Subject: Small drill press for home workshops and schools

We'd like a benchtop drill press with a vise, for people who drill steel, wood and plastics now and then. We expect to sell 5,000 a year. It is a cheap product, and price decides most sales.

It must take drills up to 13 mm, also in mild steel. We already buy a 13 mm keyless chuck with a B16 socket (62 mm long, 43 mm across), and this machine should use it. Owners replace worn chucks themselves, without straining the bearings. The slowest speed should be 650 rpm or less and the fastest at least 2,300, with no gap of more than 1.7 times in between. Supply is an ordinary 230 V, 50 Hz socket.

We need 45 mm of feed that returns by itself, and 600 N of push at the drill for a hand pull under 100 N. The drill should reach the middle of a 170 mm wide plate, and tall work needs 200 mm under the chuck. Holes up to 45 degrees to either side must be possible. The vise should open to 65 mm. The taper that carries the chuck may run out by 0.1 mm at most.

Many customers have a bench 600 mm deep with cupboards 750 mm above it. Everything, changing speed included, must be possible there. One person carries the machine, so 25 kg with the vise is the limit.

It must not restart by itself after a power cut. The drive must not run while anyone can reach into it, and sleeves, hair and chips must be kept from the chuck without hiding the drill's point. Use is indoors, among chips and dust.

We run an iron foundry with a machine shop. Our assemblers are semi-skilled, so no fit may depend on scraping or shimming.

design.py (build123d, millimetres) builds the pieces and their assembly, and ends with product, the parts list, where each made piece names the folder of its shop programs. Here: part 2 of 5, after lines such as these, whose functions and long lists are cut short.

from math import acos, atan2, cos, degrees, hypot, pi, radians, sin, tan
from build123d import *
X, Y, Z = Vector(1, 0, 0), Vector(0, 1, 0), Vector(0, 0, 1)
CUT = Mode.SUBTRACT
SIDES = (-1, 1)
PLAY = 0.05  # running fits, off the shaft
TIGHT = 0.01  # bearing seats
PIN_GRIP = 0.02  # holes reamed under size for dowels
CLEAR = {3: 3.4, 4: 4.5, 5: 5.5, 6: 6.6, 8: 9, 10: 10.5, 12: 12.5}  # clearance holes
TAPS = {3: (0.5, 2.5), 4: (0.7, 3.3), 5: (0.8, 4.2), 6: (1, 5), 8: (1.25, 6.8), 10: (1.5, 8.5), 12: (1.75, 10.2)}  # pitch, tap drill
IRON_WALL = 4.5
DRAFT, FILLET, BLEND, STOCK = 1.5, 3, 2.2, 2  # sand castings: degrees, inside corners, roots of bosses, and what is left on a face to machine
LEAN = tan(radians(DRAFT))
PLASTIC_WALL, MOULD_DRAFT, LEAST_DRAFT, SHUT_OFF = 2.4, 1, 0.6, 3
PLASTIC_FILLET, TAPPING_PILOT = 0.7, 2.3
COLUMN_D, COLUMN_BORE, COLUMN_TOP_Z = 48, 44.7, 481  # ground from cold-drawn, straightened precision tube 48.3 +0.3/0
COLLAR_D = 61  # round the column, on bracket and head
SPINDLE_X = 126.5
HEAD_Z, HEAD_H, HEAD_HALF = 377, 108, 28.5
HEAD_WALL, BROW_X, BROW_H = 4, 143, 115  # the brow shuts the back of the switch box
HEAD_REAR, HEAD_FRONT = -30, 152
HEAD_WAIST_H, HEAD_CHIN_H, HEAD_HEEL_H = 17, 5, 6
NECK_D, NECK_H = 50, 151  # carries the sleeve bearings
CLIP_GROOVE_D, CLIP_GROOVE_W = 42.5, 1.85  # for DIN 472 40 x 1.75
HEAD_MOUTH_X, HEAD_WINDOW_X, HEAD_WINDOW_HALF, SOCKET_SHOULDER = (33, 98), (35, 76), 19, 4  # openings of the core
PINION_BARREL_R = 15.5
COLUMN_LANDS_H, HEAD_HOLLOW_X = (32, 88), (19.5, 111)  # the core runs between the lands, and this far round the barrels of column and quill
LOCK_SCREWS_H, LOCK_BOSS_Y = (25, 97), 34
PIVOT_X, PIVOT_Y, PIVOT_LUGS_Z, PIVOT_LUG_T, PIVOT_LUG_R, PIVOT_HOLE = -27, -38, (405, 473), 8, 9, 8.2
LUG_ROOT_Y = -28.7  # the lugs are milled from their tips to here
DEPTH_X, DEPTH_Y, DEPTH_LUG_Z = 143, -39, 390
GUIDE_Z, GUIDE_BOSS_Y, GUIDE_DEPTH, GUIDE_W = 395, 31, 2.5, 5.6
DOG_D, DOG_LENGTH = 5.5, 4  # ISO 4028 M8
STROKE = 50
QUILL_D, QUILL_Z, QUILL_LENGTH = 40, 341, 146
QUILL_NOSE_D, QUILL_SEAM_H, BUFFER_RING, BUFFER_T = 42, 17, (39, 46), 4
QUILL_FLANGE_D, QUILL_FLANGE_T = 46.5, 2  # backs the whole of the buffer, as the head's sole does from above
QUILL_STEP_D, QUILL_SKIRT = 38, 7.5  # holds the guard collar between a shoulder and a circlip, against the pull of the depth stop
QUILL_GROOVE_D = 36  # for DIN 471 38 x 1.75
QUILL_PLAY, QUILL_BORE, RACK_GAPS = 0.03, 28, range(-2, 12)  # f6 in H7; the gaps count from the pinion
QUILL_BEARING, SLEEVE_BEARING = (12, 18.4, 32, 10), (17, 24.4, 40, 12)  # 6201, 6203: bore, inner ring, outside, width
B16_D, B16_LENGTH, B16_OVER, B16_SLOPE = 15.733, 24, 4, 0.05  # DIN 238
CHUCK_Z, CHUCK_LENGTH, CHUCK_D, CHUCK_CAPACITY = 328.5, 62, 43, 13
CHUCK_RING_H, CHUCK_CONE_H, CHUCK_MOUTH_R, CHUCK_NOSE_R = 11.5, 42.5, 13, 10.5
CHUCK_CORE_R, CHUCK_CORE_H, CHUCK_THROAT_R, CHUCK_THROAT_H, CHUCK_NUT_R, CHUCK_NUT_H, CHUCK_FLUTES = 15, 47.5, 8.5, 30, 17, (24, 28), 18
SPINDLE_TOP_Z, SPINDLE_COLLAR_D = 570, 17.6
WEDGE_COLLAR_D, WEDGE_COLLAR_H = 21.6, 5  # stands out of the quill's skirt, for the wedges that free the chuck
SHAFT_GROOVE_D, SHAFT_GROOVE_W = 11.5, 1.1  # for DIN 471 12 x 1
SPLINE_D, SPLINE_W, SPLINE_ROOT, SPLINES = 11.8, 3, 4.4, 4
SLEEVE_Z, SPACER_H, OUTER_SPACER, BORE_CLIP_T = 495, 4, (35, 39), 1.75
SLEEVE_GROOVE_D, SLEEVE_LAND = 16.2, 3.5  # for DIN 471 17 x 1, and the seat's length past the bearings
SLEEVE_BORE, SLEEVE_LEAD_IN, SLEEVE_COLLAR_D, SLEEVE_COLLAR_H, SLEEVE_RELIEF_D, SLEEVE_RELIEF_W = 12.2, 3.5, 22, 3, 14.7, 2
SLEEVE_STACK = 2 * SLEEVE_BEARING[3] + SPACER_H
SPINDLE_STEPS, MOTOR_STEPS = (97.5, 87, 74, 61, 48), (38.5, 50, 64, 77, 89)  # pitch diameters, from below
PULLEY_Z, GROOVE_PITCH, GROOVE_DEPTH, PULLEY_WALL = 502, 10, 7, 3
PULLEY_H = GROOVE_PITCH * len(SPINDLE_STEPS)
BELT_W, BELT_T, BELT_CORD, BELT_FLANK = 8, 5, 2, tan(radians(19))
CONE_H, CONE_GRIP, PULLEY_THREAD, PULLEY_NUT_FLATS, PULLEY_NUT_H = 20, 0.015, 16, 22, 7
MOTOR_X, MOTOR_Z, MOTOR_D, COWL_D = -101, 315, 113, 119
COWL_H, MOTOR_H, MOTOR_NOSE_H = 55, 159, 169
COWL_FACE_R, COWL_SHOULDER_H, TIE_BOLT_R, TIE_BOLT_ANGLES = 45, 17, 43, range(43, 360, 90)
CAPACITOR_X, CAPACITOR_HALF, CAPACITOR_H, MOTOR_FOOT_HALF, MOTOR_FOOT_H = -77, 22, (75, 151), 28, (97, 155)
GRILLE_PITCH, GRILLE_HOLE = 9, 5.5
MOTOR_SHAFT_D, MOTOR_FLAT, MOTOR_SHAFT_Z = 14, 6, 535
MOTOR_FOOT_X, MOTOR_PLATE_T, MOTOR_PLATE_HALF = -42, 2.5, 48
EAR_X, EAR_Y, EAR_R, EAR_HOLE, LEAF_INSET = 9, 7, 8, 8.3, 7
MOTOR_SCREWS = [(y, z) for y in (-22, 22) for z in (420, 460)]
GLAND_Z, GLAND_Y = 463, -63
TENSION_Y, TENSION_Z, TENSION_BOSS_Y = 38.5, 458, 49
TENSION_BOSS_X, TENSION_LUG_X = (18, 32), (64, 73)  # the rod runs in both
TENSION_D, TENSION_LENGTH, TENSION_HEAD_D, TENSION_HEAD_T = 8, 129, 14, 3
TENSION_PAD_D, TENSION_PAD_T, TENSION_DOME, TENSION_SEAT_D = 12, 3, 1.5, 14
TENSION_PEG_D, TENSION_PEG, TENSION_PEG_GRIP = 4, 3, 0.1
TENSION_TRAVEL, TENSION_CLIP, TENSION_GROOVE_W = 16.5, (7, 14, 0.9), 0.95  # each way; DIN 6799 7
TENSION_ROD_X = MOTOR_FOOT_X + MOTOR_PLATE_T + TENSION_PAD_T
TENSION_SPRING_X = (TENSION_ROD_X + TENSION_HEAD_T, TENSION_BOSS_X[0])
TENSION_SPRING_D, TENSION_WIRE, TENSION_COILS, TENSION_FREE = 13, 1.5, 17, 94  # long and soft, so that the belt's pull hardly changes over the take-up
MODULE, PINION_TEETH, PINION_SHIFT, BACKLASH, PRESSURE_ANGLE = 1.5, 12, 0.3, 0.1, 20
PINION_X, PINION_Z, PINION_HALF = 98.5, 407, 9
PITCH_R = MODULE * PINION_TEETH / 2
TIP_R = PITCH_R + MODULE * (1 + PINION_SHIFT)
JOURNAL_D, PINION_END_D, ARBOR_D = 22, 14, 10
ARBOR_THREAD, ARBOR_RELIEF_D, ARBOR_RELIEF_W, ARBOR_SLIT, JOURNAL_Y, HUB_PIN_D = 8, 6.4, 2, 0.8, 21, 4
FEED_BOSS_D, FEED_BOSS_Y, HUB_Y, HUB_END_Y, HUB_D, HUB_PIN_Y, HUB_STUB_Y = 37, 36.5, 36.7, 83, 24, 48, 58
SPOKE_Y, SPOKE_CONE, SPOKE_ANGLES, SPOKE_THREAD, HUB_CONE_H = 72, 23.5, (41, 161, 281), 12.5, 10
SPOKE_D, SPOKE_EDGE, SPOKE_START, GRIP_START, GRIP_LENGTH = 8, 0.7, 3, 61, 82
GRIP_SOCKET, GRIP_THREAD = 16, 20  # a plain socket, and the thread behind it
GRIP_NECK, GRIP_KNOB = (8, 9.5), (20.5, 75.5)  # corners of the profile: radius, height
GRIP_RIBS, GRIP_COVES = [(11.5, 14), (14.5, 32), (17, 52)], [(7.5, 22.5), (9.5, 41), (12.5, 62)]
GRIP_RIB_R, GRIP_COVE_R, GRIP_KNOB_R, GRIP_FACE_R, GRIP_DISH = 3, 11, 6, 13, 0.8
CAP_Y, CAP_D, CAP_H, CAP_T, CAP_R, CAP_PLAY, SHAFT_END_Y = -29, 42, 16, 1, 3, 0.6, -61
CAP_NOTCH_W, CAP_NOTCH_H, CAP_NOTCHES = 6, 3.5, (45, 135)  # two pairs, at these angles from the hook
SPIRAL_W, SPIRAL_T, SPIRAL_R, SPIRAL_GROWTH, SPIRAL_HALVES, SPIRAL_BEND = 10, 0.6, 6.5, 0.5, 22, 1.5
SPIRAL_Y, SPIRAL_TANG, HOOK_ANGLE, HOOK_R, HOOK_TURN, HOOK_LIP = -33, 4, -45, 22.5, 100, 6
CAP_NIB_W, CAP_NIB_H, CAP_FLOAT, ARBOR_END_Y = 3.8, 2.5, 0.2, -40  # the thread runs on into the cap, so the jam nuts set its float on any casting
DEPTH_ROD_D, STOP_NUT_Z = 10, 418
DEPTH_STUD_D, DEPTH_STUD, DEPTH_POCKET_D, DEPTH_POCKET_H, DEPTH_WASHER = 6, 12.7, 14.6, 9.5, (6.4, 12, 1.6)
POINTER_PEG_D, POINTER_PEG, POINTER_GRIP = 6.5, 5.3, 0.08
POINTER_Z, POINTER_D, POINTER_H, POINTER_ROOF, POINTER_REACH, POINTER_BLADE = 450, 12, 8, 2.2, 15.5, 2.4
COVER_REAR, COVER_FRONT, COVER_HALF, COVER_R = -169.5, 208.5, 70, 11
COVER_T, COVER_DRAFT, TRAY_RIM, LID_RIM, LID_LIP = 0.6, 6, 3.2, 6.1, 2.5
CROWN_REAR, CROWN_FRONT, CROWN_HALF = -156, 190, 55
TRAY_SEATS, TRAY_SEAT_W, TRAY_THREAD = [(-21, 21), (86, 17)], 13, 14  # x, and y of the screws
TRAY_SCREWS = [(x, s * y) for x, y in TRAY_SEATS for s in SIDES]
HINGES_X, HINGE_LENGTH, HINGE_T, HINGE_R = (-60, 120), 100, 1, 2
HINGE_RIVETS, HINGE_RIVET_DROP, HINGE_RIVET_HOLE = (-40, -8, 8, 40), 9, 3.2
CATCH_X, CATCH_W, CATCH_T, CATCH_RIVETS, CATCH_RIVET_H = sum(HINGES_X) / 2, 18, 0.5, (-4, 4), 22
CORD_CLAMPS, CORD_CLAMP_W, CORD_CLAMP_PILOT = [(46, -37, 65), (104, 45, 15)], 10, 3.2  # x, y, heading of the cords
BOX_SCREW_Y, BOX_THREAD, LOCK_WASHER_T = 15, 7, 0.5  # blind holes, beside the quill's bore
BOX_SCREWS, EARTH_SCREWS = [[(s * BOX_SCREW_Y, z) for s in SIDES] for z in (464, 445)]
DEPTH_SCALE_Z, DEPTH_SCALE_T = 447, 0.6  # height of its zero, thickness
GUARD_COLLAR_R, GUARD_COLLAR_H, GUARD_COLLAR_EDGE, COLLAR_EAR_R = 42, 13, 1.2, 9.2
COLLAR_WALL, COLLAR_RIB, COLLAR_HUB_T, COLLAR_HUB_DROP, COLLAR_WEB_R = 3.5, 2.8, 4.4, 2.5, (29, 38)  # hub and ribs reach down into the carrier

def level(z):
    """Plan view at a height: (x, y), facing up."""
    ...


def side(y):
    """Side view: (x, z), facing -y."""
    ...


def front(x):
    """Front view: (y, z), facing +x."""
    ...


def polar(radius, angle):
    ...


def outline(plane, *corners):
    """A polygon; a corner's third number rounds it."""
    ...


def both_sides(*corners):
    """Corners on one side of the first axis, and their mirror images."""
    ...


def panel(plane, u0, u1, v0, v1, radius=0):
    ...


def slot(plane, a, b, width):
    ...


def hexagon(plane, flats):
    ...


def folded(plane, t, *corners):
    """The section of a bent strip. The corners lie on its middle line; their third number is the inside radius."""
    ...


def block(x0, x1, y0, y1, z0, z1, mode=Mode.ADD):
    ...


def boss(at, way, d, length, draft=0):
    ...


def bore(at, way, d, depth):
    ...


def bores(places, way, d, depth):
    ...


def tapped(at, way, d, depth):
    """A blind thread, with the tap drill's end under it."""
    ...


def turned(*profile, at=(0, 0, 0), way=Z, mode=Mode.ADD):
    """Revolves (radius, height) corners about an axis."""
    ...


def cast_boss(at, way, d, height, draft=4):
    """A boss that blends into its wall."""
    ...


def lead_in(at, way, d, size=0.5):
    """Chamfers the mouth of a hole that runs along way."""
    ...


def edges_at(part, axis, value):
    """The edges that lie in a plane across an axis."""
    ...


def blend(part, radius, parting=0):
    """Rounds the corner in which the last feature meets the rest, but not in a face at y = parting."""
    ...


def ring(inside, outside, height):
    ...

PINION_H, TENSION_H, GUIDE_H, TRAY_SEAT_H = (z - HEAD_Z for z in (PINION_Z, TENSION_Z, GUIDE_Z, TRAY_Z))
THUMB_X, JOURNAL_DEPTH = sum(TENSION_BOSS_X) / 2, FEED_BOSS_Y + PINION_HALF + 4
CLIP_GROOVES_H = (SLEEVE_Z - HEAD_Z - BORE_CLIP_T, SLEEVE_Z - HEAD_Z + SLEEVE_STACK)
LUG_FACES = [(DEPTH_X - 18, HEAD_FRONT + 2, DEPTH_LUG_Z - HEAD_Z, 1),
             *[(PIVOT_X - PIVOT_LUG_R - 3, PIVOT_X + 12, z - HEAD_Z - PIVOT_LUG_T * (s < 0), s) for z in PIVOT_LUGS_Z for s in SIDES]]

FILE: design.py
def head_core(prints=0):
    """The hollow of the head. It opens below and above, runs through the column socket and relieves its middle, and leaves the barrels of quill and pinion whole"""
    half, roof, low, high = HEAD_HALF - HEAD_WALL, HEAD_H - HEAD_WALL, -STOCK - 1 - prints, TRAY_SEAT_H + STOCK + prints
    (rear, mouth), (tail, nose), heel = HEAD_MOUTH_X, HEAD_HOLLOW_X, HEAD_WAIST_H + HEAD_WALL
    back, chin, throat = PINION_X - PINION_BARREL_R, PINION_H - PINION_BARREL_R, PINION_H + PINION_BARREL_R
    (column_low, column_high), socket, barrel = COLUMN_LANDS_H, COLUMN_D / 2 - STOCK, COLUMN_D / 2 + HEAD_WALL
    with BuildPart() as core:
        extrude(outline(side(0), (rear, low), (mouth, low), (mouth, chin, FILLET), (back, chin, 11), (back, throat, 14), (nose, throat, 4), (nose, roof, 4), (tail, roof, 4),
                        (tail, heel, 4), (rear, heel, 2)), half, taper=DRAFT)
        fillet([e for e in edges_at(core, Y, -half) if e.center().Z > low + 1], FILLET)
        # It follows both barrels, so that no heavy corner is left where they meet the flank.
        for x, d in ((0, COLUMN_D), (SPINDLE_X, QUILL_D)):
            bore((x, 0, 0), Z, d + 2 * HEAD_WALL, HEAD_H)
            blend(core, BLEND)
        with BuildPart() as passage:
            extrude(panel(side(0), 0, 2 * barrel, column_low, column_high, 4), half, taper=DRAFT)
            fillet(edges_at(passage, Y, -half), FILLET)
        extrude(panel(side(0), *HEAD_WINDOW_X, roof - 2, high), HEAD_WINDOW_HALF, taper=DRAFT)
        fillet([e for e in edges_at(core, Y, -HEAD_WINDOW_HALF) if abs((e % 0).Z) > 0.5], 6)
        mirror(about=Plane.XZ)
        with BuildPart() as corner:
            extrude(panel(side(0), HEAD_REAR + IRON_WALL, barrel / 2, column_low + 3, column_high - 3, 4), half, taper=DRAFT)
            fillet(edges_at(corner, Y, -half), FILLET)
        turned((0, low), (socket, low), (socket, column_low - 2), (socket + 4, column_low + 2), (socket + 4, column_high - 2), (socket, column_high + 2),
               (socket, roof - STOCK - 2), (COLUMN_D / 2 - SOCKET_SHOULDER, roof - STOCK), (COLUMN_D / 2 - SOCKET_SHOULDER, high), (0, high))
    return core.part


def head_lug(plan, low, high):
    """A flat lug on the left flank, drafted above and below."""
    with BuildPart() as lug:
        extrude(outline(level(low - 2), *plan), high - low + 4)
        extrude(outline(front(0), *[(y, h + s * (y - LUG_ROOT_Y) * LEAN) for y, h, s in ((-60, low, -1), (0, low, -1), (0, high, 1), (-60, high, 1))]),
                HEAD_FRONT + 10, both=True, mode=Mode.INTERSECT)
    return lug.part


def tray_seat(x, y, past=0):
    """One side of a bar across the head's top, on which the belt tray is screwed"""
    r, end, foot, top = TRAY_SEAT_W / 2, -y - TRAY_SEAT_W / 2, HEAD_H - 4, TRAY_SEAT_H + STOCK + 0.5
    with BuildPart() as seat:
        extrude(outline(level(foot), (x - r - 0.6, past), (x - r + 0.2, end, 6), (x + r - 0.2, end, 6), (x + r + 0.6, past)), top - foot)
        extrude(panel(side(past), x - 2 * r, x + 2 * r, foot, top), COLLAR_D, taper=DRAFT, mode=Mode.INTERSECT)
    return seat.part


def head_half():
    """The body on one side of the parting, with the barrels of column and quill."""
    face, sole, crown, past = HEAD_FRONT + STOCK + 0.6, -STOCK - 0.6, NECK_H + STOCK + 0.6, 3
    socket = (COLLAR_D / 2 - 1, sole - 1), (COLLAR_D / 2, 0.5), (COLLAR_D / 2, HEAD_H + 1, 2.5), (0, HEAD_H + 5)
    neck = (NECK_D / 2 - 1.5, sole - 1), (NECK_D / 2, HEAD_CHIN_H + 6), (NECK_D / 2, crown + 1), (0, crown + 1)
    with BuildPart() as half:
        extrude(outline(side(past), (0, HEAD_WAIST_H), (70, HEAD_WAIST_H, 12), (96, HEAD_CHIN_H, 20), (face, HEAD_CHIN_H, 4.5),
                        (face, BROW_H, 4.5), (BROW_X, BROW_H, 4.5), (BROW_X - 5, HEAD_H, FILLET), (0, HEAD_H)), HEAD_HALF + past, taper=DRAFT)
        fillet([e for e in edges_at(half, Y, -HEAD_HALF) if e.center().X > 2], 3)
        for x, barrel, radius in ((0, socket, 5), (SPINDLE_X, neck, BLEND)):
            with BuildPart():
                turned((0, sole - 1), *barrel, at=(x, 0, 0))
                extrude(panel(side(past), HEAD_REAR - 10, face + 10, sole, crown), COLLAR_D, taper=DRAFT, mode=Mode.INTERSECT)
            blend(half, radius, past)
        add(tray_seat(*TRAY_SEATS[1], past))
        blend(half, BLEND, past)
        split(bisect_by=Plane.XZ)
    return half.part


def head_casting():
    """The outside as cast, parted on y = 0."""
    with BuildPart() as head:
        add(head_half())
        mirror(about=Plane.XZ)
        # One rear corner carries the motor's lugs; the other follows the socket, so that the motor can swing
        with BuildPart() as corner:
            extrude(panel(side(-1), HEAD_REAR, -1, HEAD_HEEL_H, HEAD_H, 4.5), HEAD_HALF - 1, taper=DRAFT)
            fillet(edges_at(corner, Y, -HEAD_HALF), 3)
        blend(head, 5)
        # The tray's rear seat lies behind the column.
        with BuildPart():
            add(tray_seat(*TRAY_SEATS[0]))
            mirror(about=Plane.XZ)
        blend(head, BLEND)
        # Lugs for the motor plate and the depth rod, bosses for the tension rod and the set screws
        rear, outer = PIVOT_X - PIVOT_LUG_R, PIVOT_Y - PIVOT_LUG_R
        for z in PIVOT_LUGS_Z:
            add(head_lug([(rear - 1, outer, 8), (PIVOT_X + PIVOT_LUG_R, outer, 8), (PIVOT_X + 10, -22), (HEAD_REAR + 2, -17), (rear + 1, -27, 6)],
                         z - HEAD_Z - PIVOT_LUG_T - STOCK, z - HEAD_Z + STOCK))
            blend(head, BLEND)
        add(head_lug([(DEPTH_X - 15, -24), (DEPTH_X - 10, DEPTH_Y - 9, 5), (DEPTH_X + 7.5, DEPTH_Y - 9, 5), (DEPTH_X + 8.2, -24)],
                     HEAD_CHIN_H + 1, DEPTH_LUG_Z - HEAD_Z + STOCK))
        blend(head, BLEND)
        for x0, x1, half in ((TENSION_BOSS_X[0] - STOCK - 0.5, TENSION_BOSS_X[1], 9.5), (*TENSION_LUG_X, 8.5)):
            extrude(panel(side(HEAD_HALF - 1), x0, x1, TENSION_H - half, TENSION_H + half, 3), HEAD_HALF - 1 - TENSION_BOSS_Y, taper=DRAFT)
            blend(head, FILLET)
        fillet(edges_at(head, Y, TENSION_BOSS_Y), 1.5)
        for h in LOCK_SCREWS_H:
            boss((0, LOCK_BOSS_Y - 6, h), Y, 23, 6, 45)
        # Feed bosses: the hub bears on one, the spring cap sits over the other and is keyed by the nib above it.
        cast_boss((PINION_X, HEAD_HALF, PINION_H), Y, FEED_BOSS_D, FEED_BOSS_Y + STOCK - HEAD_HALF)
        boss((PINION_X, 2 - HEAD_HALF, PINION_H), -Y, CAP_D + 2, 2 - CAP_Y - HEAD_HALF, 10)
        boss((PINION_X, CAP_Y, PINION_H), -Y, CAP_D - 2 * (CAP_T + CAP_PLAY), 3, 10)
        extrude(slot(side(-HEAD_HALF), (PINION_X, PINION_H + 18), (PINION_X, PINION_H + 26), CAP_NIB_W), CAP_NIB_H - CAP_Y - HEAD_HALF, taper=3)
        cast_boss((SPINDLE_X, HEAD_HALF, GUIDE_H), Y, 17, GUIDE_BOSS_Y + STOCK - HEAD_HALF, 10)
    return head.part


def make_head():
    """Its origin is the mouth of the column socket."""
    with BuildPart() as head:
        add(head_casting())
        add(head_core(5), mode=CUT)
        # Milled faces: sole, neck and front; tray seats; feed and guide bosses; lugs
        block(2 * HEAD_REAR, HEAD_FRONT, -COLLAR_D, COLLAR_D, 0, NECK_H, Mode.INTERSECT)
        block(TRAY_SEATS[0][0] - 10, TRAY_SEATS[1][0] + 10, -HEAD_HALF, HEAD_HALF, TRAY_SEAT_H, NECK_H, CUT)
        bore((PINION_X, FEED_BOSS_Y, PINION_H), Y, FEED_BOSS_D, 2 * STOCK)
        bore((SPINDLE_X, GUIDE_BOSS_Y, GUIDE_H), Y, 18, 2 * STOCK)
        extrude([panel(side(LUG_ROOT_Y), x0, x1, *sorted((h, h + 6 * s))).face() for x0, x1, h, s in LUG_FACES], HEAD_HALF, mode=CUT)
        # Column socket, with a shoulder that rests on the tube
        bore((0, 0, 0), Z, COLUMN_D, COLUMN_TOP_Z - HEAD_Z)
        lead_in((0, 0, 0), Z, COLUMN_D, 1)
        # One unbroken bore, 40 H7, guides the quill; both 6203 bearings slide into its top, between two circlips.
        bore((SPINDLE_X, 0, 0), Z, QUILL_D, NECK_H)
        bores([(SPINDLE_X, 0, h) for h in CLIP_GROOVES_H], Z, CLIP_GROOVE_D, CLIP_GROOVE_W)
        lead_in((SPINDLE_X, 0, 0), Z, QUILL_D, 0.3)
        lead_in((SPINDLE_X, 0, NECK_H), -Z, QUILL_D)
        # Cross bore of the pinion shaft
        bore((PINION_X, FEED_BOSS_Y, PINION_H), -Y, JOURNAL_D, JOURNAL_DEPTH)
        bore((PINION_X, 0, PINION_H), -Y, PINION_END_D, 40)
        lead_in((PINION_X, FEED_BOSS_Y, PINION_H), -Y, JOURNAL_D, 0.3)
        # Holes of the tension rod, with a seat for its spring, of the depth rod and of the pivots
        bore((TENSION_BOSS_X[0], TENSION_Y, TENSION_H), X, TENSION_D, TENSION_LUG_X[1] - TENSION_BOSS_X[0] + 1)
        bore((TENSION_BOSS_X[0], TENSION_Y, TENSION_H), -X, TENSION_SEAT_D, 8)
        bore((DEPTH_X, DEPTH_Y, 0), Z, CLEAR[DEPTH_ROD_D], HEAD_WAIST_H)
        bore((PIVOT_X, PIVOT_Y, 0), Z, PIVOT_HOLE, HEAD_H)
        # Tapped holes
        bore((THUMB_X, TENSION_Y, TENSION_H), Y, 6, 20)
        bores([(SPINDLE_X, 0, GUIDE_H), *[(0, 0, h) for h in LOCK_SCREWS_H]], Y, 8, LOCK_BOSS_Y)
        for x, y in TRAY_SCREWS:
            tapped((x, y, TRAY_SEAT_H), -Z, 5, TRAY_THREAD)
        for y, z in BOX_SCREWS + EARTH_SCREWS:
            tapped((HEAD_FRONT, y, z - HEAD_Z), -X, 4, BOX_THREAD)
    return head.part


# Quill, spindle and chuck


QUILL_NOSE_H, RACK_PITCH, RACK_X = HEAD_Z - BUFFER_T - QUILL_Z, pi * MODULE, MODULE - QUILL_D / 2
RACK_GAPS_H = [PINION_Z - QUILL_Z + (k + 0.5) * RACK_PITCH for k in RACK_GAPS]
GUIDE_ENDS_H = (GUIDE_Z - QUILL_Z - 3, GUIDE_Z - QUILL_Z + STROKE - PLAY)
JOURNALS_H = (QUILL_Z - CHUCK_Z, QUILL_Z - CHUCK_Z + QUILL_LENGTH)  # the quill's ends, on the spindle
SPLINE_H = (JOURNALS_H[1] + 4.5, SPINDLE_TOP_Z - CHUCK_Z)


def quill_skin():
    """The ground outside, from the top down to the buffer's groove."""
    r = (QUILL_D - QUILL_PLAY) / 2
    return [(r - 0.6, QUILL_LENGTH), (r, QUILL_LENGTH - 1), (r, QUILL_NOSE_H + BUFFER_T)]


def quill_step():
    """The guard collar's seat, from the skirt's end to the shoulder."""
    r = QUILL_STEP_D / 2
    return [(r - 0.3, -QUILL_SKIRT), (r, 0.3 - QUILL_SKIRT), (r, GUARD_COLLAR_H), (QUILL_NOSE_D / 2, GUARD_COLLAR_H)]


def quill_flange():
    """From the nose out to the rim of the flange under the buffer."""
    nose, rim = QUILL_NOSE_D / 2, QUILL_FLANGE_D / 2
    return [(nose, QUILL_NOSE_H - QUILL_FLANGE_T, 1), (rim, QUILL_NOSE_H - QUILL_FLANGE_T), (rim, QUILL_NOSE_H)]


def quill_seat(mouth, way, skirt=0):
    """The seat of a 6201 bearing, from the quill's end inward."""
    seat, floor = (QUILL_BEARING[2] - TIGHT) / 2, mouth + way * QUILL_BEARING[3]
    return [*[(seat + 0.4, mouth - way * skirt)] * bool(skirt), (seat + 0.4, mouth), (seat, mouth + way * 0.4), (seat, floor), (QUILL_BORE / 2, floor)]


def make_quill():
    """Its origin is the outer face of the lower bearing."""
    nose, groove, flank = QUILL_NOSE_D / 2, BUFFER_RING[0] / 2, tan(radians(PRESSURE_ANGLE))
    with BuildPart() as quill:
        turned(*quill_skin(), (groove, QUILL_NOSE_H + BUFFER_T), (groove, QUILL_NOSE_H), *reversed(quill_flange()), *reversed(quill_step()),
               *quill_seat(0, 1, QUILL_SKIRT), *reversed(quill_seat(QUILL_LENGTH, -1)))
        with Locations((0, 0, -COLLAR_HUB_DROP - CLIP_GROOVE_W)):
            add(ring(QUILL_GROOVE_D, QUILL_NOSE_D, CLIP_GROOVE_W), mode=CUT)
        # A ring groove sets the nose off from the collar's shoulder.
        with Locations((0, 0, QUILL_SEAM_H)):
            add(ring(QUILL_D, QUILL_FLANGE_D, CLIP_GROOVE_W), mode=CUT)
        # Rack on the rear, and the groove whose end limits the stroke
        gap = both_sides(*[(RACK_X + depth, depth * flank - RACK_PITCH / 4) for depth in (-2 * MODULE, 1.25 * MODULE)])
        extrude([outline(side(0), *[(x, middle + h) for x, h in gap]).face() for middle in RACK_GAPS_H], nose, both=True, mode=CUT)
        extrude(slot(side(QUILL_D / 2), *[(0, h) for h in GUIDE_ENDS_H], GUIDE_W), GUIDE_DEPTH, mode=CUT)
    return quill.part


def spindle_nose():
    """The B16 taper (DIN 238), from its small end."""
    return [((B16_D + B16_SLOPE * h) / 2, h) for h in (0.6 - B16_LENGTH, B16_OVER)]


def spindle_collar():
    """From the face that bears on the lower bearing's inner ring down to the face for the wedges."""
    small, large, step = SPINDLE_COLLAR_D / 2, WEDGE_COLLAR_D / 2, B16_OVER + WEDGE_COLLAR_H
    return [(small, JOURNALS_H[0]), (small, step), (large, step), (large, B16_OVER)]


def spindle_shank():
    """From the top down to the circlip."""
    r, land, high, top = SPLINE_D / 2, QUILL_BEARING[0] / 2 - 0.02, JOURNALS_H[1], SPLINE_H[1]
    return [(r - 1.5, top), (r, top - 1.5), (r, high + 3), (land, high + 2.5), (land, high)]


def spindle_journals():
    """The upper and the lower seat of the 6201 bearings, each from above; the shaft is relieved between them."""
    journal, r, width, (low, high) = (QUILL_BEARING[0] + TIGHT) / 2, SPLINE_D / 2, QUILL_BEARING[3], JOURNALS_H
    return [(journal, high), (journal, high - width), (r, high - width - 1)], [(r, low + width + 1), (journal, low + width), (journal, low)]


def make_spindle():
    """Its origin is the gauge line of the taper."""
    nose, (upper, lower) = spindle_nose(), spindle_journals()
    with BuildPart() as spindle:
        turned((0, SPLINE_H[1]), *spindle_shank(), *upper, *lower, *spindle_collar(), *reversed(nose), (nose[0][0] - 0.6, -B16_LENGTH), (0, -B16_LENGTH))
        # A grinding relief at the collar, and the circlip's groove
        with Locations([(0, 0, h) for h in JOURNALS_H]):
            add(ring(SHAFT_GROOVE_D, SPINDLE_COLLAR_D, SHAFT_GROOVE_W), mode=CUT)
        for k in range(SPLINES):
            floor = side(0).rotated((0, 0, k * 360 / SPLINES)).offset(SPLINE_ROOT)
            extrude(slot(floor, (0, SPLINE_H[0]), (0, SPLINE_H[1] + 2), SPLINE_W), 3, mode=CUT)
    return spindle.part


def make_buffer_ring():
    return ring(*BUFFER_RING, BUFFER_T)


def make_guide_screw():
    """M8 set screw whose dog point runs in the quill's groove; the point's end is the origin."""
    dog = DOG_D / 2
    with BuildPart() as screw:
        turned((0, 0), (dog, 0), (dog, DOG_LENGTH), (3.3, DOG_LENGTH), (4, DOG_LENGTH + 0.7), (4, 19.4), (3.4, 20), (0, 20))
        extrude(hexagon(level(20), 4), -4, mode=CUT)
    return screw.part


def chuck_core(play):
    """The faces that the sleeve turns on, from the rear ring to the nose."""
    core, nut_r, nose, (top, foot) = CHUCK_CORE_R + play, CHUCK_NUT_R + play, CHUCK_NOSE_R + play, CHUCK_NUT_H
    return [(core, play - top), (nut_r, play - top), (nut_r, -foot - play), (core, -foot - play), (core, -CHUCK_CORE_H - 2 * play), (nose, -CHUCK_CORE_H - 2 * play)]


def make_chuck_body():
    r, depth = CHUCK_D / 2, B16_LENGTH + 2
    with BuildPart() as body:
        turned((B16_D / 2, 0), (r - 2, 0), (r, -2), (r, -CHUCK_RING_H), (CHUCK_CORE_R, -CHUCK_RING_H), *chuck_core(0), (CHUCK_NOSE_R, -CHUCK_LENGTH),
               (CHUCK_THROAT_R, -CHUCK_LENGTH), (CHUCK_THROAT_R, -CHUCK_THROAT_H), (0, -CHUCK_THROAT_H), (0, -depth), ((B16_D - B16_SLOPE * depth) / 2, -depth))
        for k in range(3):
            jaw = both_sides((CHUCK_CAPACITY / 2, -0.5), (CHUCK_THROAT_R + 0.5, -3.5))
            extrude(outline(level(-CHUCK_LENGTH).rotated((0, 0, 120 * k)), *jaw), 24)
    return body.part


def make_chuck_sleeve():
    r, top, end = CHUCK_D / 2, -CHUCK_RING_H - 0.4, 0.5 - CHUCK_LENGTH
    with BuildPart() as sleeve:
        turned((CHUCK_CORE_R + PLAY, top), (r - 0.5, top), (r, top - 0.6), (r, -CHUCK_CONE_H, 12), (CHUCK_MOUTH_R, end), (CHUCK_NOSE_R + PLAY, end), *reversed(chuck_core(PLAY)))
        # Flutes for the hand
        bores([(*polar(r + 0.9, (k + 0.5) * 360 / CHUCK_FLUTES), -CHUCK_RING_H - 4) for k in range(CHUCK_FLUTES)], -Z, 3, 30)
    return sleeve.part


# Belt drive


SLEEVE_NUT_H = PULLEY_Z + PULLEY_H - SLEEVE_Z
SLEEVE_END_H = SLEEVE_NUT_H + PULLEY_NUT_H + 1.5


def sleeve_skin():
    """The ground faces, from above: the pulley's 1:20 cone and the seat of both 6203 bearings."""
    seat, cone = (SLEEVE_BEARING[0] + TIGHT) / 2, [(PULLEY_THREAD / 2 + h / 40, SLEEVE_NUT_H - h) for h in (SLEEVE_RELIEF_W, CONE_H - 0.8)]
    return [*cone, (cone[1][0], SLEEVE_STACK + SLEEVE_LAND + 1), (seat, SLEEVE_STACK + SLEEVE_LAND), (seat, 0)]


def sleeve_spline():
    """The broached hole, with four keys."""
    with BuildSketch(level(-SLEEVE_COLLAR_H)) as sketch:
        Circle(SPLINE_D / 2 + 0.1)
        with PolarLocations(SPLINE_ROOT + 1.2, SPLINES):
            Rectangle(2, SPLINE_W - 2 * PLAY, mode=CUT)
    return sketch.sketch


def make_drive_sleeve():
    """Its origin is the shoulder under the lower bearing"""
    thread, relief, collar, inside = PULLEY_THREAD / 2, SLEEVE_RELIEF_D / 2, SLEEVE_COLLAR_D / 2, SLEEVE_BORE / 2
    with BuildPart() as sleeve:
        turned((thread - 0.6, SLEEVE_END_H), (thread, SLEEVE_END_H - 0.6), (thread, SLEEVE_NUT_H), (relief, SLEEVE_NUT_H), (relief, SLEEVE_NUT_H - SLEEVE_RELIEF_W),
               *sleeve_skin(), (collar, 0), (collar, -SLEEVE_COLLAR_H), (0, -SLEEVE_COLLAR_H),
               (0, SLEEVE_STACK - inside * tan(radians(20))), (inside, SLEEVE_STACK), (inside, SLEEVE_END_H))
        with Locations((0, 0, SLEEVE_STACK)):
            add(ring(SLEEVE_GROOVE_D, SLEEVE_COLLAR_D, SHAFT_GROOVE_W), mode=CUT)
        extrude(sleeve_spline(), SLEEVE_END_H, mode=CUT)
        lead_in((0, 0, -SLEEVE_COLLAR_H), Z, 2 * SPLINE_ROOT, SLEEVE_LEAD_IN)
    return sleeve.part


def spacer(inside, outside):
    with BuildPart() as piece:
        turned((inside / 2 + 0.05, 0), (outside / 2, 0), (outside / 2 - 0.05, SPACER_H), (inside / 2, SPACER_H))
    return piece.part


def make_bearing_spacer():
    return spacer(SLEEVE_BEARING[0] + 0.2, SLEEVE_COLLAR_D)


def make_outer_spacer():
    """Between the outer rings, so that both bearings go into the head with no load on their balls"""
    return spacer(*OUTER_SPACER)


def grooves(steps):
    """The rim of a stepped pulley, from below."""
    corners = []
    for k, d in enumerate(steps):
        rim, middle, floor = d / 2 + BELT_CORD, (k + 0.5) * GROOVE_PITCH, BELT_W / 2 - GROOVE_DEPTH * BELT_FLANK
        corners += [(rim, k * GROOVE_PITCH), (rim, middle - BELT_W / 2), (rim - GROOVE_DEPTH, middle - floor),
                    (rim - GROOVE_DEPTH, middle + floor), (rim, middle + BELT_W / 2), (rim, (k + 1) * GROOVE_PITCH)]
    return corners


def pulley_lining(steps, order):
    """The cast steps that lie one wall inside the grooves, in their order toward the pulley's mouth."""
    way, corners = order[1] - order[0], []
    for k in order:
        r, middle = steps[k] / 2 + BELT_CORD - GROOVE_DEPTH - PULLEY_WALL, (k + 0.5) * GROOVE_PITCH
        corners += [(r - 0.4, middle - way * 3.5, 1.5), (r, middle + way * 4, PULLEY_WALL)]
    return [*corners[:-1], (r, middle + way * GROOVE_PITCH / 2)]


def spindle_pulley_hollow():
    """The cast inside, from the hub to the largest step."""
    web, (_, (r, knee, _), *lining) = PULLEY_H - 5, pulley_lining(SPINDLE_STEPS, (4, 3, 2, 1, 0))
    return [(12, PULLEY_H - CONE_H, 1), (12.7, web, 1.2), (r - 0.3, web, 1.2), (r, knee, PULLEY_WALL), *lining]


def spindle_pulley_seat():
    return [(PULLEY_THREAD / 2 - CONE_GRIP, PULLEY_H), (SLEEVE_BEARING[0] / 2 - CONE_GRIP, PULLEY_H - CONE_H)]


def make_spindle_pulley():
    """A bell over the head's neck, drawn onto the sleeve's 1:20 cone"""
    with BuildPart() as pulley:
        turned(*grooves(SPINDLE_STEPS), *spindle_pulley_seat(), *spindle_pulley_hollow())
    return pulley.part


def motor_pulley_hollow():
    """The cast inside, from the hub to the largest step."""
    lining = pulley_lining(MOTOR_STEPS, (1, 2, 3, 4))
    return [(10.5, MOTOR_SHAFT_Z - PULLEY_Z, 1), (11.4, lining[0][1], 1.2), *lining]


def motor_pulley_seat():
    r = MOTOR_SHAFT_D / 2
    return [(r + 0.5, 0), (r, 0.5), (r, MOTOR_SHAFT_Z - PULLEY_Z)]


def make_motor_pulley():
    """Cored from above; the set screw lies in its smallest groove"""
    with BuildPart() as pulley:
        turned(*reversed(grooves(MOTOR_STEPS)), *motor_pulley_seat(), *motor_pulley_hollow())
        bore((0, 0, GROOVE_PITCH / 2), -X, 6, MOTOR_STEPS[0])
    return pulley.part


def make_pulley_nut():
    """M16 x 1, left hand"""
    with BuildPart() as piece:
        add(nut(PULLEY_THREAD, PULLEY_NUT_FLATS, PULLEY_NUT_H))
        lead_in((0, 0, 0), Z, PULLEY_THREAD, 0.3)
        lead_in((0, 0, PULLEY_NUT_H), -Z, PULLEY_THREAD, 0.3)
    return piece.part


def belt_loop(z, out):
    """The line round the lowest grooves, out from their pitch circles; the spindle is the origin."""
    span, large, small = SPINDLE_X - MOTOR_X, SPINDLE_STEPS[0] / 2 + out, MOTOR_STEPS[0] / 2 + out
    angle = degrees(acos((small - large) / span))
    (ax, ay), (bx, by) = polar(large, angle), polar(small, angle)
    with BuildSketch(level(z)) as sketch:
        with BuildLine():
            ThreePointArc((ax, -ay), (large, 0), (ax, ay))
            Line((ax, ay), (bx - span, by))
            ThreePointArc((bx - span, by), (-span - small, 0), (bx - span, -by))
            Line((bx - span, -by), (ax, -ay))
        make_face()
    return sketch.sketch


def make_belt():
    inner, narrow = BELT_CORD - BELT_T, BELT_W / 2 - BELT_T * BELT_FLANK
    with BuildPart() as belt:
        extrude(belt_loop(0, BELT_CORD - 0.1), BELT_W / 2, both=True)
        loft([belt_loop(-BELT_W / 2, BELT_CORD), belt_loop(-narrow, inner), belt_loop(narrow, inner), belt_loop(BELT_W / 2, BELT_CORD)], ruled=True, mode=CUT)
    return belt.part


# Motor and tensioner


def make_motor_case():
    """Fan cowl, frame, end shield, capacitor cover, cord bush and foot; the cowl's face is the origin."""
    r, cowl, foot = MOTOR_D / 2, COWL_D / 2, MOTOR_FOOT_X - MOTOR_X
    with BuildPart() as case:
        turned((0, 0), (COWL_FACE_R, 0, 8), (cowl, COWL_SHOULDER_H, 18), (cowl, COWL_H, 0.8), (r, COWL_H), (r, MOTOR_H - 4), (r - 0.6, MOTOR_H - 3.5), (r + 0.5, MOTOR_H - 3),
               (r + 0.5, MOTOR_H + 2, 3), (r - 4, MOTOR_H + 2), (r - 5, MOTOR_NOSE_H, 3), (0, MOTOR_NOSE_H))
        extrude(panel(front(CAPACITOR_X), -CAPACITOR_HALF, CAPACITOR_HALF, *CAPACITOR_H, 5), 28)
        fillet(edges_at(case, X, CAPACITOR_X), 3)
        extrude(panel(front(foot), -MOTOR_FOOT_HALF, MOTOR_FOOT_HALF, *MOTOR_FOOT_H, 3), -14)
        for y, z in MOTOR_SCREWS:
            bore((foot, y, z - MOTOR_Z), -X, 6, 12)
        turned((0, 0), (8, 0), (8, 5, 1), (5.5, 5), (5, 9, 1), (0, 9), at=(0, GLAND_Y + 9, GLAND_Z - MOTOR_Z), way=-Y)
        for angle in TIE_BOLT_ANGLES:
            turned((0, 0), (3.5, 0), (3.5, 3.5, 2), (0, 3.5), at=(*polar(cowl - 1, angle), COWL_H - 6), way=(*polar(1, angle), 0))
            turned((0, 0), (4, 0), (4, 3, 2), (0, 3), at=(*polar(TIE_BOLT_R, angle), MOTOR_NOSE_H))
        # Air inlet of the cowl
        with BuildSketch():
            with Locations([(GRILLE_PITCH * i, GRILLE_PITCH * j) for i in range(-4, 5) for j in range(-4, 5) if 0 < hypot(i, j) < 4.2]):
                Rectangle(GRILLE_HOLE, GRILLE_HOLE)
        extrude(amount=4, mode=CUT)
        bore((0, 0, MOTOR_NOSE_H), -Z, 15.1, 40)
    return case.part


def make_motor_shaft():
    top, r = MOTOR_SHAFT_Z - MOTOR_Z - MOTOR_NOSE_H, (MOTOR_SHAFT_D - 0.03) / 2
    shoulder = PULLEY_Z - MOTOR_Z - MOTOR_NOSE_H
    with BuildPart() as shaft:
        turned((0, -39.9), (7.5, -39.9), (7.5, 1), (8.5, 1), (8.5, shoulder), (r, shoulder), (r, top - 0.5), (r - 0.5, top), (0, top))
        block(-10, -MOTOR_FLAT, -10, 10, shoulder + 1, top, CUT)
    return shaft.part


MOTOR_PLATE_H, MOTOR_PLATE_BACK = PIVOT_LUGS_Z[1] - PIVOT_LUGS_Z[0] + MOTOR_PLATE_T, MOTOR_FOOT_X - PIVOT_X
MOTOR_PLATE_Y = (-MOTOR_PLATE_HALF - PIVOT_Y, MOTOR_PLATE_HALF - PIVOT_Y)


def motor_plate_fold():
    """The middle line of the sheet, from the lower ear's tip to the upper's."""
    t = MOTOR_PLATE_T
    return (EAR_X, t / 2), (MOTOR_PLATE_BACK + t / 2, t / 2, t), (MOTOR_PLATE_BACK + t / 2, MOTOR_PLATE_H - t / 2, t), (EAR_X, MOTOR_PLATE_H - t / 2)


def motor_plate_leaf():
    """The part that carries the motor, as (y, z)."""
    low, high, bend = LEAF_INSET, MOTOR_PLATE_H - LEAF_INSET, 2 * MOTOR_PLATE_T
    return (EAR_Y, bend), (EAR_Y, low, 1.5), (MOTOR_PLATE_Y[1], low, 5), (MOTOR_PLATE_Y[1], high, 5), (EAR_Y, high, 1.5), (EAR_Y, MOTOR_PLATE_H - bend)


def make_motor_plate():
    """Two ears, bent forward, lie on the head's lugs; the origin is the pivot, under the lower ear."""
    back, near, leaf = MOTOR_PLATE_BACK, MOTOR_PLATE_Y[0], motor_plate_leaf()
    with BuildPart() as plate:
        extrude(folded(side(EAR_Y), MOTOR_PLATE_T, *motor_plate_fold()), EAR_Y - near)
        extrude(outline(level(0), (back, near), (EAR_X, near, EAR_R), (EAR_X, EAR_Y, EAR_R), (back, EAR_Y)), MOTOR_PLATE_H, mode=Mode.INTERSECT)
        extrude(outline(front(back), (0, leaf[0][1]), *leaf, (0, leaf[-1][1])), MOTOR_PLATE_T)
        bore((0, 0, 0), Z, EAR_HOLE, MOTOR_PLATE_H)
        bores([(back, y - PIVOT_Y, z - PIVOT_LUGS_Z[0]) for y, z in MOTOR_SCREWS], X, CLEAR[6], MOTOR_PLATE_T)
    return plate.part


TENSION_GROOVE_H = TENSION_LUG_X[1] + TENSION_TRAVEL - TENSION_ROD_X


def tension_rod_profile():
    """From the pad's socket over the head to the far end."""
    r, head, socket, floor = TENSION_D / 2 - PLAY, TENSION_HEAD_D / 2, TENSION_PEG_D / 2, TENSION_PEG + 0.5
    return [(0, floor), (socket, floor), (socket, 0), (head, 0, 0.4), (head, TENSION_HEAD_T, 0.4), (r, TENSION_HEAD_T, 0.4),
            (r, TENSION_LENGTH - 0.5), (r - 0.5, TENSION_LENGTH), (0, TENSION_LENGTH)]

def make_tension_rod():
    """The clip in its groove ends the spring's push when the belt is off."""
    with BuildPart() as rod:
        turned(*tension_rod_profile())
        with Locations((0, 0, TENSION_GROOVE_H)):
            add(ring(*TENSION_CLIP[:2], TENSION_GROOVE_W), mode=CUT)
    return rod.part


def make_tension_pad():
    """A dome that slides on the motor plate without dragging the rod aside; its peg points along -z."""
    r, peg, rim = TENSION_PAD_D / 2, (TENSION_PEG_D + TENSION_PEG_GRIP) / 2, TENSION_PAD_T - TENSION_DOME
    with BuildPart() as pad:
        with BuildSketch(Plane.XZ):
            with BuildLine():
                TangentArc((0, TENSION_PAD_T), (r - 0.1, rim), tangent=X)
                Polyline((r - 0.1, rim), (r, 0), (peg, 0), (peg, 0.4 - TENSION_PEG), (peg - 0.3, -TENSION_PEG), (0, -TENSION_PEG), (0, TENSION_PAD_T))
            make_face()
        revolve(axis=Axis.Z)
    return pad.part


def make_tension_spring():
    return ring(TENSION_SPRING_D - 2 * TENSION_WIRE, TENSION_SPRING_D, TENSION_SPRING_X[1] - TENSION_SPRING_X[0])


# Feed


def pinion_section(z):
    """Involute teeth, with a gap on +x."""
    alpha = radians(PRESSURE_ANGLE)
    base, root, tip = PITCH_R * cos(alpha), PITCH_R - MODULE * (1.25 - PINION_SHIFT), TIP_R
    thickness = MODULE * (pi / 2 + 2 * PINION_SHIFT * tan(alpha)) - BACKLASH
    radii = [base + (tip - base) * share for share in (0, 0.1, 0.3, 0.6, 1)]
    flank = [(r, degrees(thickness / (2 * PITCH_R) + tan(alpha) - alpha - tan(acos(base / r)) + acos(base / r))) for r in radii]
    foot, crest, step = flank[0][1], flank[-1][1], 360 / PINION_TEETH
    with BuildSketch(level(z)) as sketch:
        with BuildLine():
            for middle in ((k + 0.5) * step for k in range(PINION_TEETH)):
                for s in SIDES:
                    Line(polar(root, middle + s * foot), polar(base, middle + s * foot))
                    Spline(*[polar(r, middle + s * half) for r, half in flank])
                CenterArc((0, 0), tip, middle - crest, 2 * crest)
                CenterArc((0, 0), root, middle + foot, step - 2 * foot)
        make_face()
    return sketch.sketch


def pinion_ends():
    """The turned faces on both sides of the teeth, each from its end: the spring's side, then the hub's."""
    stud, arbor, small, large, shoulder = ARBOR_THREAD / 2, ARBOR_D / 2, (PINION_END_D - PLAY) / 2, (JOURNAL_D - PLAY) / 2, SPIRAL_Y + 0.5
    return ([(stud - 0.8, SHAFT_END_Y), (stud, SHAFT_END_Y + 0.8), (stud, ARBOR_END_Y), (arbor, ARBOR_END_Y), (arbor, shoulder), (small - 0.5, shoulder), (small, shoulder + 0.5)],
            [(small - 0.5, HUB_STUB_Y), (small, HUB_STUB_Y - 0.5), (small, HUB_Y), (large, HUB_Y), (large, JOURNAL_Y + 1), (large - 0.3, JOURNAL_Y), (small, JOURNAL_Y)])


def make_pinion_shaft():
    """Along z; the teeth are centred on the origin. The slit takes the spring's tang."""
    spring_end, hub_end = pinion_ends()
    with BuildPart() as shaft:
        turned((0, SHAFT_END_Y), *spring_end, *reversed(hub_end), (0, HUB_STUB_Y))
        with Locations((0, 0, ARBOR_END_Y - ARBOR_RELIEF_W)):
            add(ring(ARBOR_RELIEF_D, ARBOR_D, ARBOR_RELIEF_W), mode=CUT)
        extrude(pinion_section(-PINION_HALF), 2 * PINION_HALF)
        extrude(panel(level(SHAFT_END_Y).rotated((0, 0, -HOOK_ANGLE)), -ARBOR_D, ARBOR_D, -ARBOR_SLIT / 2, ARBOR_SLIT / 2), SPIRAL_Y - SHAFT_END_Y, mode=CUT)
        bore((0, -HUB_D, HUB_PIN_Y), Y, HUB_PIN_D, 2 * HUB_D)
    return shaft.part


HUB_LENGTH, HUB_SOCKET, SPOKE_LENGTH = HUB_END_Y - HUB_Y, HUB_STUB_Y - HUB_Y + 2, GRIP_START + GRIP_SOCKET + GRIP_THREAD - SPOKE_START
HUB_WAYS = [Vector(*polar(cos(radians(SPOKE_CONE)), angle), sin(radians(SPOKE_CONE))) for angle in SPOKE_ANGLES]
HUB_CONE_R = HUB_D / 2 * cos(radians(SPOKE_CONE)) + (HUB_END_Y - HUB_CONE_H - SPOKE_Y) * sin(radians(SPOKE_CONE))
HUB_HOLES = [(Z * (SPOKE_Y - HUB_Y) + way * HUB_CONE_R, -way) for way in HUB_WAYS]  # mouth, way in
ROD_THREADS = (round(HUB_CONE_R - SPOKE_START + 0.5), GRIP_THREAD + 0.5)  # hub and grip lock on the run-outs


def feed_hub_skin():
    """From the end face over the cone on which the rods stand."""
    r = HUB_D / 2
    return [(r / 2, HUB_LENGTH), (r - HUB_CONE_H * tan(radians(SPOKE_CONE)), HUB_LENGTH, 1), (r, HUB_LENGTH - HUB_CONE_H), (r, 0)]


def make_feed_hub():
    socket, drill = PINION_END_D / 2, (PINION_END_D - 0.5) / 2
    with BuildPart() as hub:
        turned((0, HUB_LENGTH), *feed_hub_skin(), (socket + 0.5, 0), (socket, 0.5), (socket, HUB_SOCKET), (drill, HUB_SOCKET), (0, HUB_SOCKET + drill * tan(radians(20))))
        bore((0, -HUB_D, HUB_PIN_Y - HUB_Y), Y, HUB_PIN_D - PIN_GRIP, 2 * HUB_D)
        for mouth, way in HUB_HOLES:
            tapped(mouth - way, way, SPOKE_D, SPOKE_THREAD + 1)
    return hub.part


def make_feed_rod():
    return pin(SPOKE_D, SPOKE_LENGTH, SPOKE_EDGE)


def make_feed_grip():
    """A plain neck, and three ribs that grow toward a flat knob; the core goes on past the thread."""
    rod, floor, core_end, dish = SPOKE_D / 2, GRIP_SOCKET + GRIP_THREAD + 1, GRIP_LENGTH - 4, GRIP_LENGTH - GRIP_DISH
    ribs = [corner for rib, cove in zip(GRIP_RIBS, GRIP_COVES) for corner in ((*rib, GRIP_RIB_R), (*cove, GRIP_COVE_R))]
    with BuildPart() as grip:
        turned((0, 0), (GRIP_NECK[0], 0), (*GRIP_NECK, GRIP_KNOB_R), *ribs, (*GRIP_KNOB, GRIP_KNOB_R), (GRIP_FACE_R + 3.5, GRIP_LENGTH, GRIP_RIB_R),
               (GRIP_FACE_R, GRIP_LENGTH), (GRIP_FACE_R - 2, dish, 2), (0, dish))
        turned((0, 0), (rod + 0.2, 0), (rod + PLAY, GRIP_SOCKET - 0.5), (rod, GRIP_SOCKET), (rod, floor), (rod - 0.7, floor + 0.7), (rod - 1.1, core_end, 1), (0, core_end), mode=CUT)
    return grip.part


def make_return_spring():
    """Spiral of strip, wound one turn tight: its tang lies in the shaft's slit; its hook passes the cap's slot and turns back over the wall"""
    with BuildPart() as spring:
        with BuildSketch():
            with BuildLine():
                ends = []
                for out in (-SPIRAL_T / 2, SPIRAL_T / 2):
                    tang = Line((-SPIRAL_TANG, -out), (SPIRAL_R - SPIRAL_BEND, -out))
                    run = JernArc(tang @ 1, tang % 1, SPIRAL_BEND + out, 90)
                    for k in range(SPIRAL_HALVES):
                        run = JernArc(run @ 1, run % 1, SPIRAL_R + k * SPIRAL_GROWTH + out, 180)
                    run = JernArc(run @ 1, run % 1, SPIRAL_BEND - out, -90)
                    run = Line(run @ 1, (HOOK_R - SPIRAL_BEND, (run @ 1).Y))
                    run = JernArc(run @ 1, run % 1, SPIRAL_BEND - out, -HOOK_TURN)
                    lip = Line(run @ 1, run @ 1 + (run % 1) * HOOK_LIP)
                    ends.append((tang @ 0, lip @ 1))
                for a, b in zip(*ends):
                    Line(a, b)
            make_face()
        extrude(amount=SPIRAL_W)
    return spring.part


def cap_form(inset):
    """The solid that a face of the cap bounds."""
    with BuildPart() as form:
        turned((0, -inset), (CAP_D / 2 - inset, -inset), (CAP_D / 2 - inset, CAP_H - inset, CAP_R - inset), (0, CAP_H - inset))
    return form.part


HOOK_SLOT, HOOK_SLOT_H = (2 * SPIRAL_BEND - SPIRAL_T / 2, 2 * SPIRAL_BEND + 1.25), CAP_Y - SPIRAL_Y + SPIRAL_W + 0.2


def make_spring_cap():
    """A drawn cup with a slot for the spring's hook. One of four notches in its rim takes the head's nib and sets the preload."""
    with BuildPart() as cap:
        add(cap_form(0))
        add(cap_form(CAP_T), mode=CUT)
        bore((0, 0, 0), Z, CLEAR[ARBOR_THREAD], CAP_H)
        block(0, CAP_D, *HOOK_SLOT, 0, HOOK_SLOT_H, CUT)
        for angle in CAP_NOTCHES:
            extrude(slot(level(0), polar(-CAP_D, angle), polar(CAP_D, angle), CAP_NOTCH_W), CAP_NOTCH_H, mode=CUT)
    return cap.part


DEPTH_ROD_Z = QUILL_Z + GUARD_COLLAR_H
DEPTH_ROD_LENGTH, DEPTH_PITCH = POINTER_Z - DEPTH_ROD_Z, TAPS[DEPTH_ROD_D][0]


def depth_rod_profile(rod=DEPTH_ROD_D, stud=DEPTH_STUD_D):
    top, peg = DEPTH_ROD_LENGTH, POINTER_PEG_D / 2
    return [(0, -DEPTH_STUD), (stud / 2 - 0.5, -DEPTH_STUD), (stud / 2, 0.5 - DEPTH_STUD), (stud / 2, 0), (rod / 2, 0), (rod / 2, top - 0.5), (rod / 2 - 0.5, top),
            (peg, top), (peg, top + POINTER_PEG - 0.5), (peg - 0.3, top + POINTER_PEG), (0, top + POINTER_PEG)]


def make_depth_rod():
    """M10, with an M6 stud under the shoulder that stands on the guard collar, and a knurled peg for the pointer."""
    with BuildPart() as rod:
        turned(*depth_rod_profile())
    return rod.part


def pointer_edge():
    """The blade's lower edge, from the rod to the scale's zero."""
    return [(0, 0), (POINTER_REACH - 6, 0), (POINTER_REACH, DEPTH_SCALE_Z - POINTER_Z - 0.7)]


def make_depth_pointer():
    r, (_, knee, tip) = POINTER_D / 2, pointer_edge()
    with BuildPart() as pointer:
        extrude(outline(side(0), (r / 2, 0), knee, tip, (tip[0] - 0.2, tip[1] + 1.8), (knee[0] + 1, POINTER_H - 3.5, 6), (r / 2, POINTER_H - 1.5)), r, both=True)
        extrude(panel(level(tip[1]), 0, 2 * POINTER_REACH, -POINTER_BLADE / 2, POINTER_BLADE / 2), 2 * POINTER_H, taper=MOULD_DRAFT, mode=Mode.INTERSECT)
        turned((0, 0), (r, 0), (r - 0.2, POINTER_H, 1.5), (0, POINTER_H))
        fillet([e for e in pointer.edges(Select.NEW) if e.center().Z > 0.1], PLASTIC_FILLET)
        bore((0, 0, 0), Z, POINTER_PEG_D - POINTER_GRIP, POINTER_H - POINTER_ROOF)
        fillet(edges_at(pointer, Z, POINTER_H - POINTER_ROOF), PLASTIC_FILLET)
    return pointer.part


# Belt cover


def cover_plan(z, inset):
    return panel(level(z), COVER_REAR + inset, COVER_FRONT - inset, inset - COVER_HALF, COVER_HALF - inset, COVER_R - inset)


def cover_form(way, depth, inset, crown=0):
    """One face of a drawn pan whose rim lies on z = 0: the outer at inset 0, the inner at one thickness. The lid has a crown and a lip."""
    rim, floor = COVER_T - inset, depth - inset
    with BuildPart() as form:
        if crown:
            extrude(cover_plan(rim, inset - LID_RIM), -LID_LIP - rim - inset)
            fillet(edges_at(form, Z, rim), 2 - inset)
        else:
            extrude(cover_plan(-rim, -TRAY_RIM - inset), 2 + inset)
        loft([cover_plan(way * h, inset + h * tan(radians(COVER_DRAFT))) for h in (rim, floor)], ruled=True)
        fillet(edges_at(form, Z, way * floor), 4 - inset)
        fillet(ShapeList(edges_at(form, Z, way * rim)).filter_by(lambda e: cover_plan(way * rim, -1).face().is_inside(e @ 0.5)), 2.4 + inset)
        if crown:
            foot, top = inset * 0.6, inset * 0.6 + crown * tan(radians(30))
            loft([panel(level(h), CROWN_REAR + i, CROWN_FRONT - i, i - CROWN_HALF, CROWN_HALF - i, 9 - i) for h, i in ((floor, foot), (floor + crown, top))], ruled=True)
            fillet(edges_at(form, Z, floor + crown), 3 - inset)
            fillet(form.faces().filter_by(Plane.XY).sort_by(Axis.Z)[-2].inner_wires()[0].edges(), 2.4 + inset)
    return form.part


# The inside of the tray's wall at the hinges: it runs down from the seam and faces inward.
HINGE_WALL = Plane((0, COVER_T - COVER_HALF, 0), x_dir=X, z_dir=(0, *polar(1, COVER_DRAFT)))
# The inside of the lid's wall at the catch: it runs up from the seam and faces inward.
CATCH_WALL = Plane((CATCH_X, COVER_HALF - COVER_T, 0), x_dir=X, z_dir=(0, *polar(-1, COVER_DRAFT)))
# Holes in the tray's floor: diameter, x, y
TRAY_HOLES = [(NECK_D + 3, SPINDLE_X, 0), *[(CLEAR[5], x, y) for x, y in TRAY_SCREWS], *[(CLEAR[4], x, y) for x, y, _ in CORD_CLAMPS]]
HINGE_RIVET_HOLES = [HINGE_WALL.from_local_coords((x + along, HINGE_RIVET_DROP, 1)) for x in HINGES_X for along in HINGE_RIVETS]
CATCH_RIVET_HOLES = [CATCH_WALL.from_local_coords((along, CATCH_RIVET_H, 1)) for along in CATCH_RIVETS]
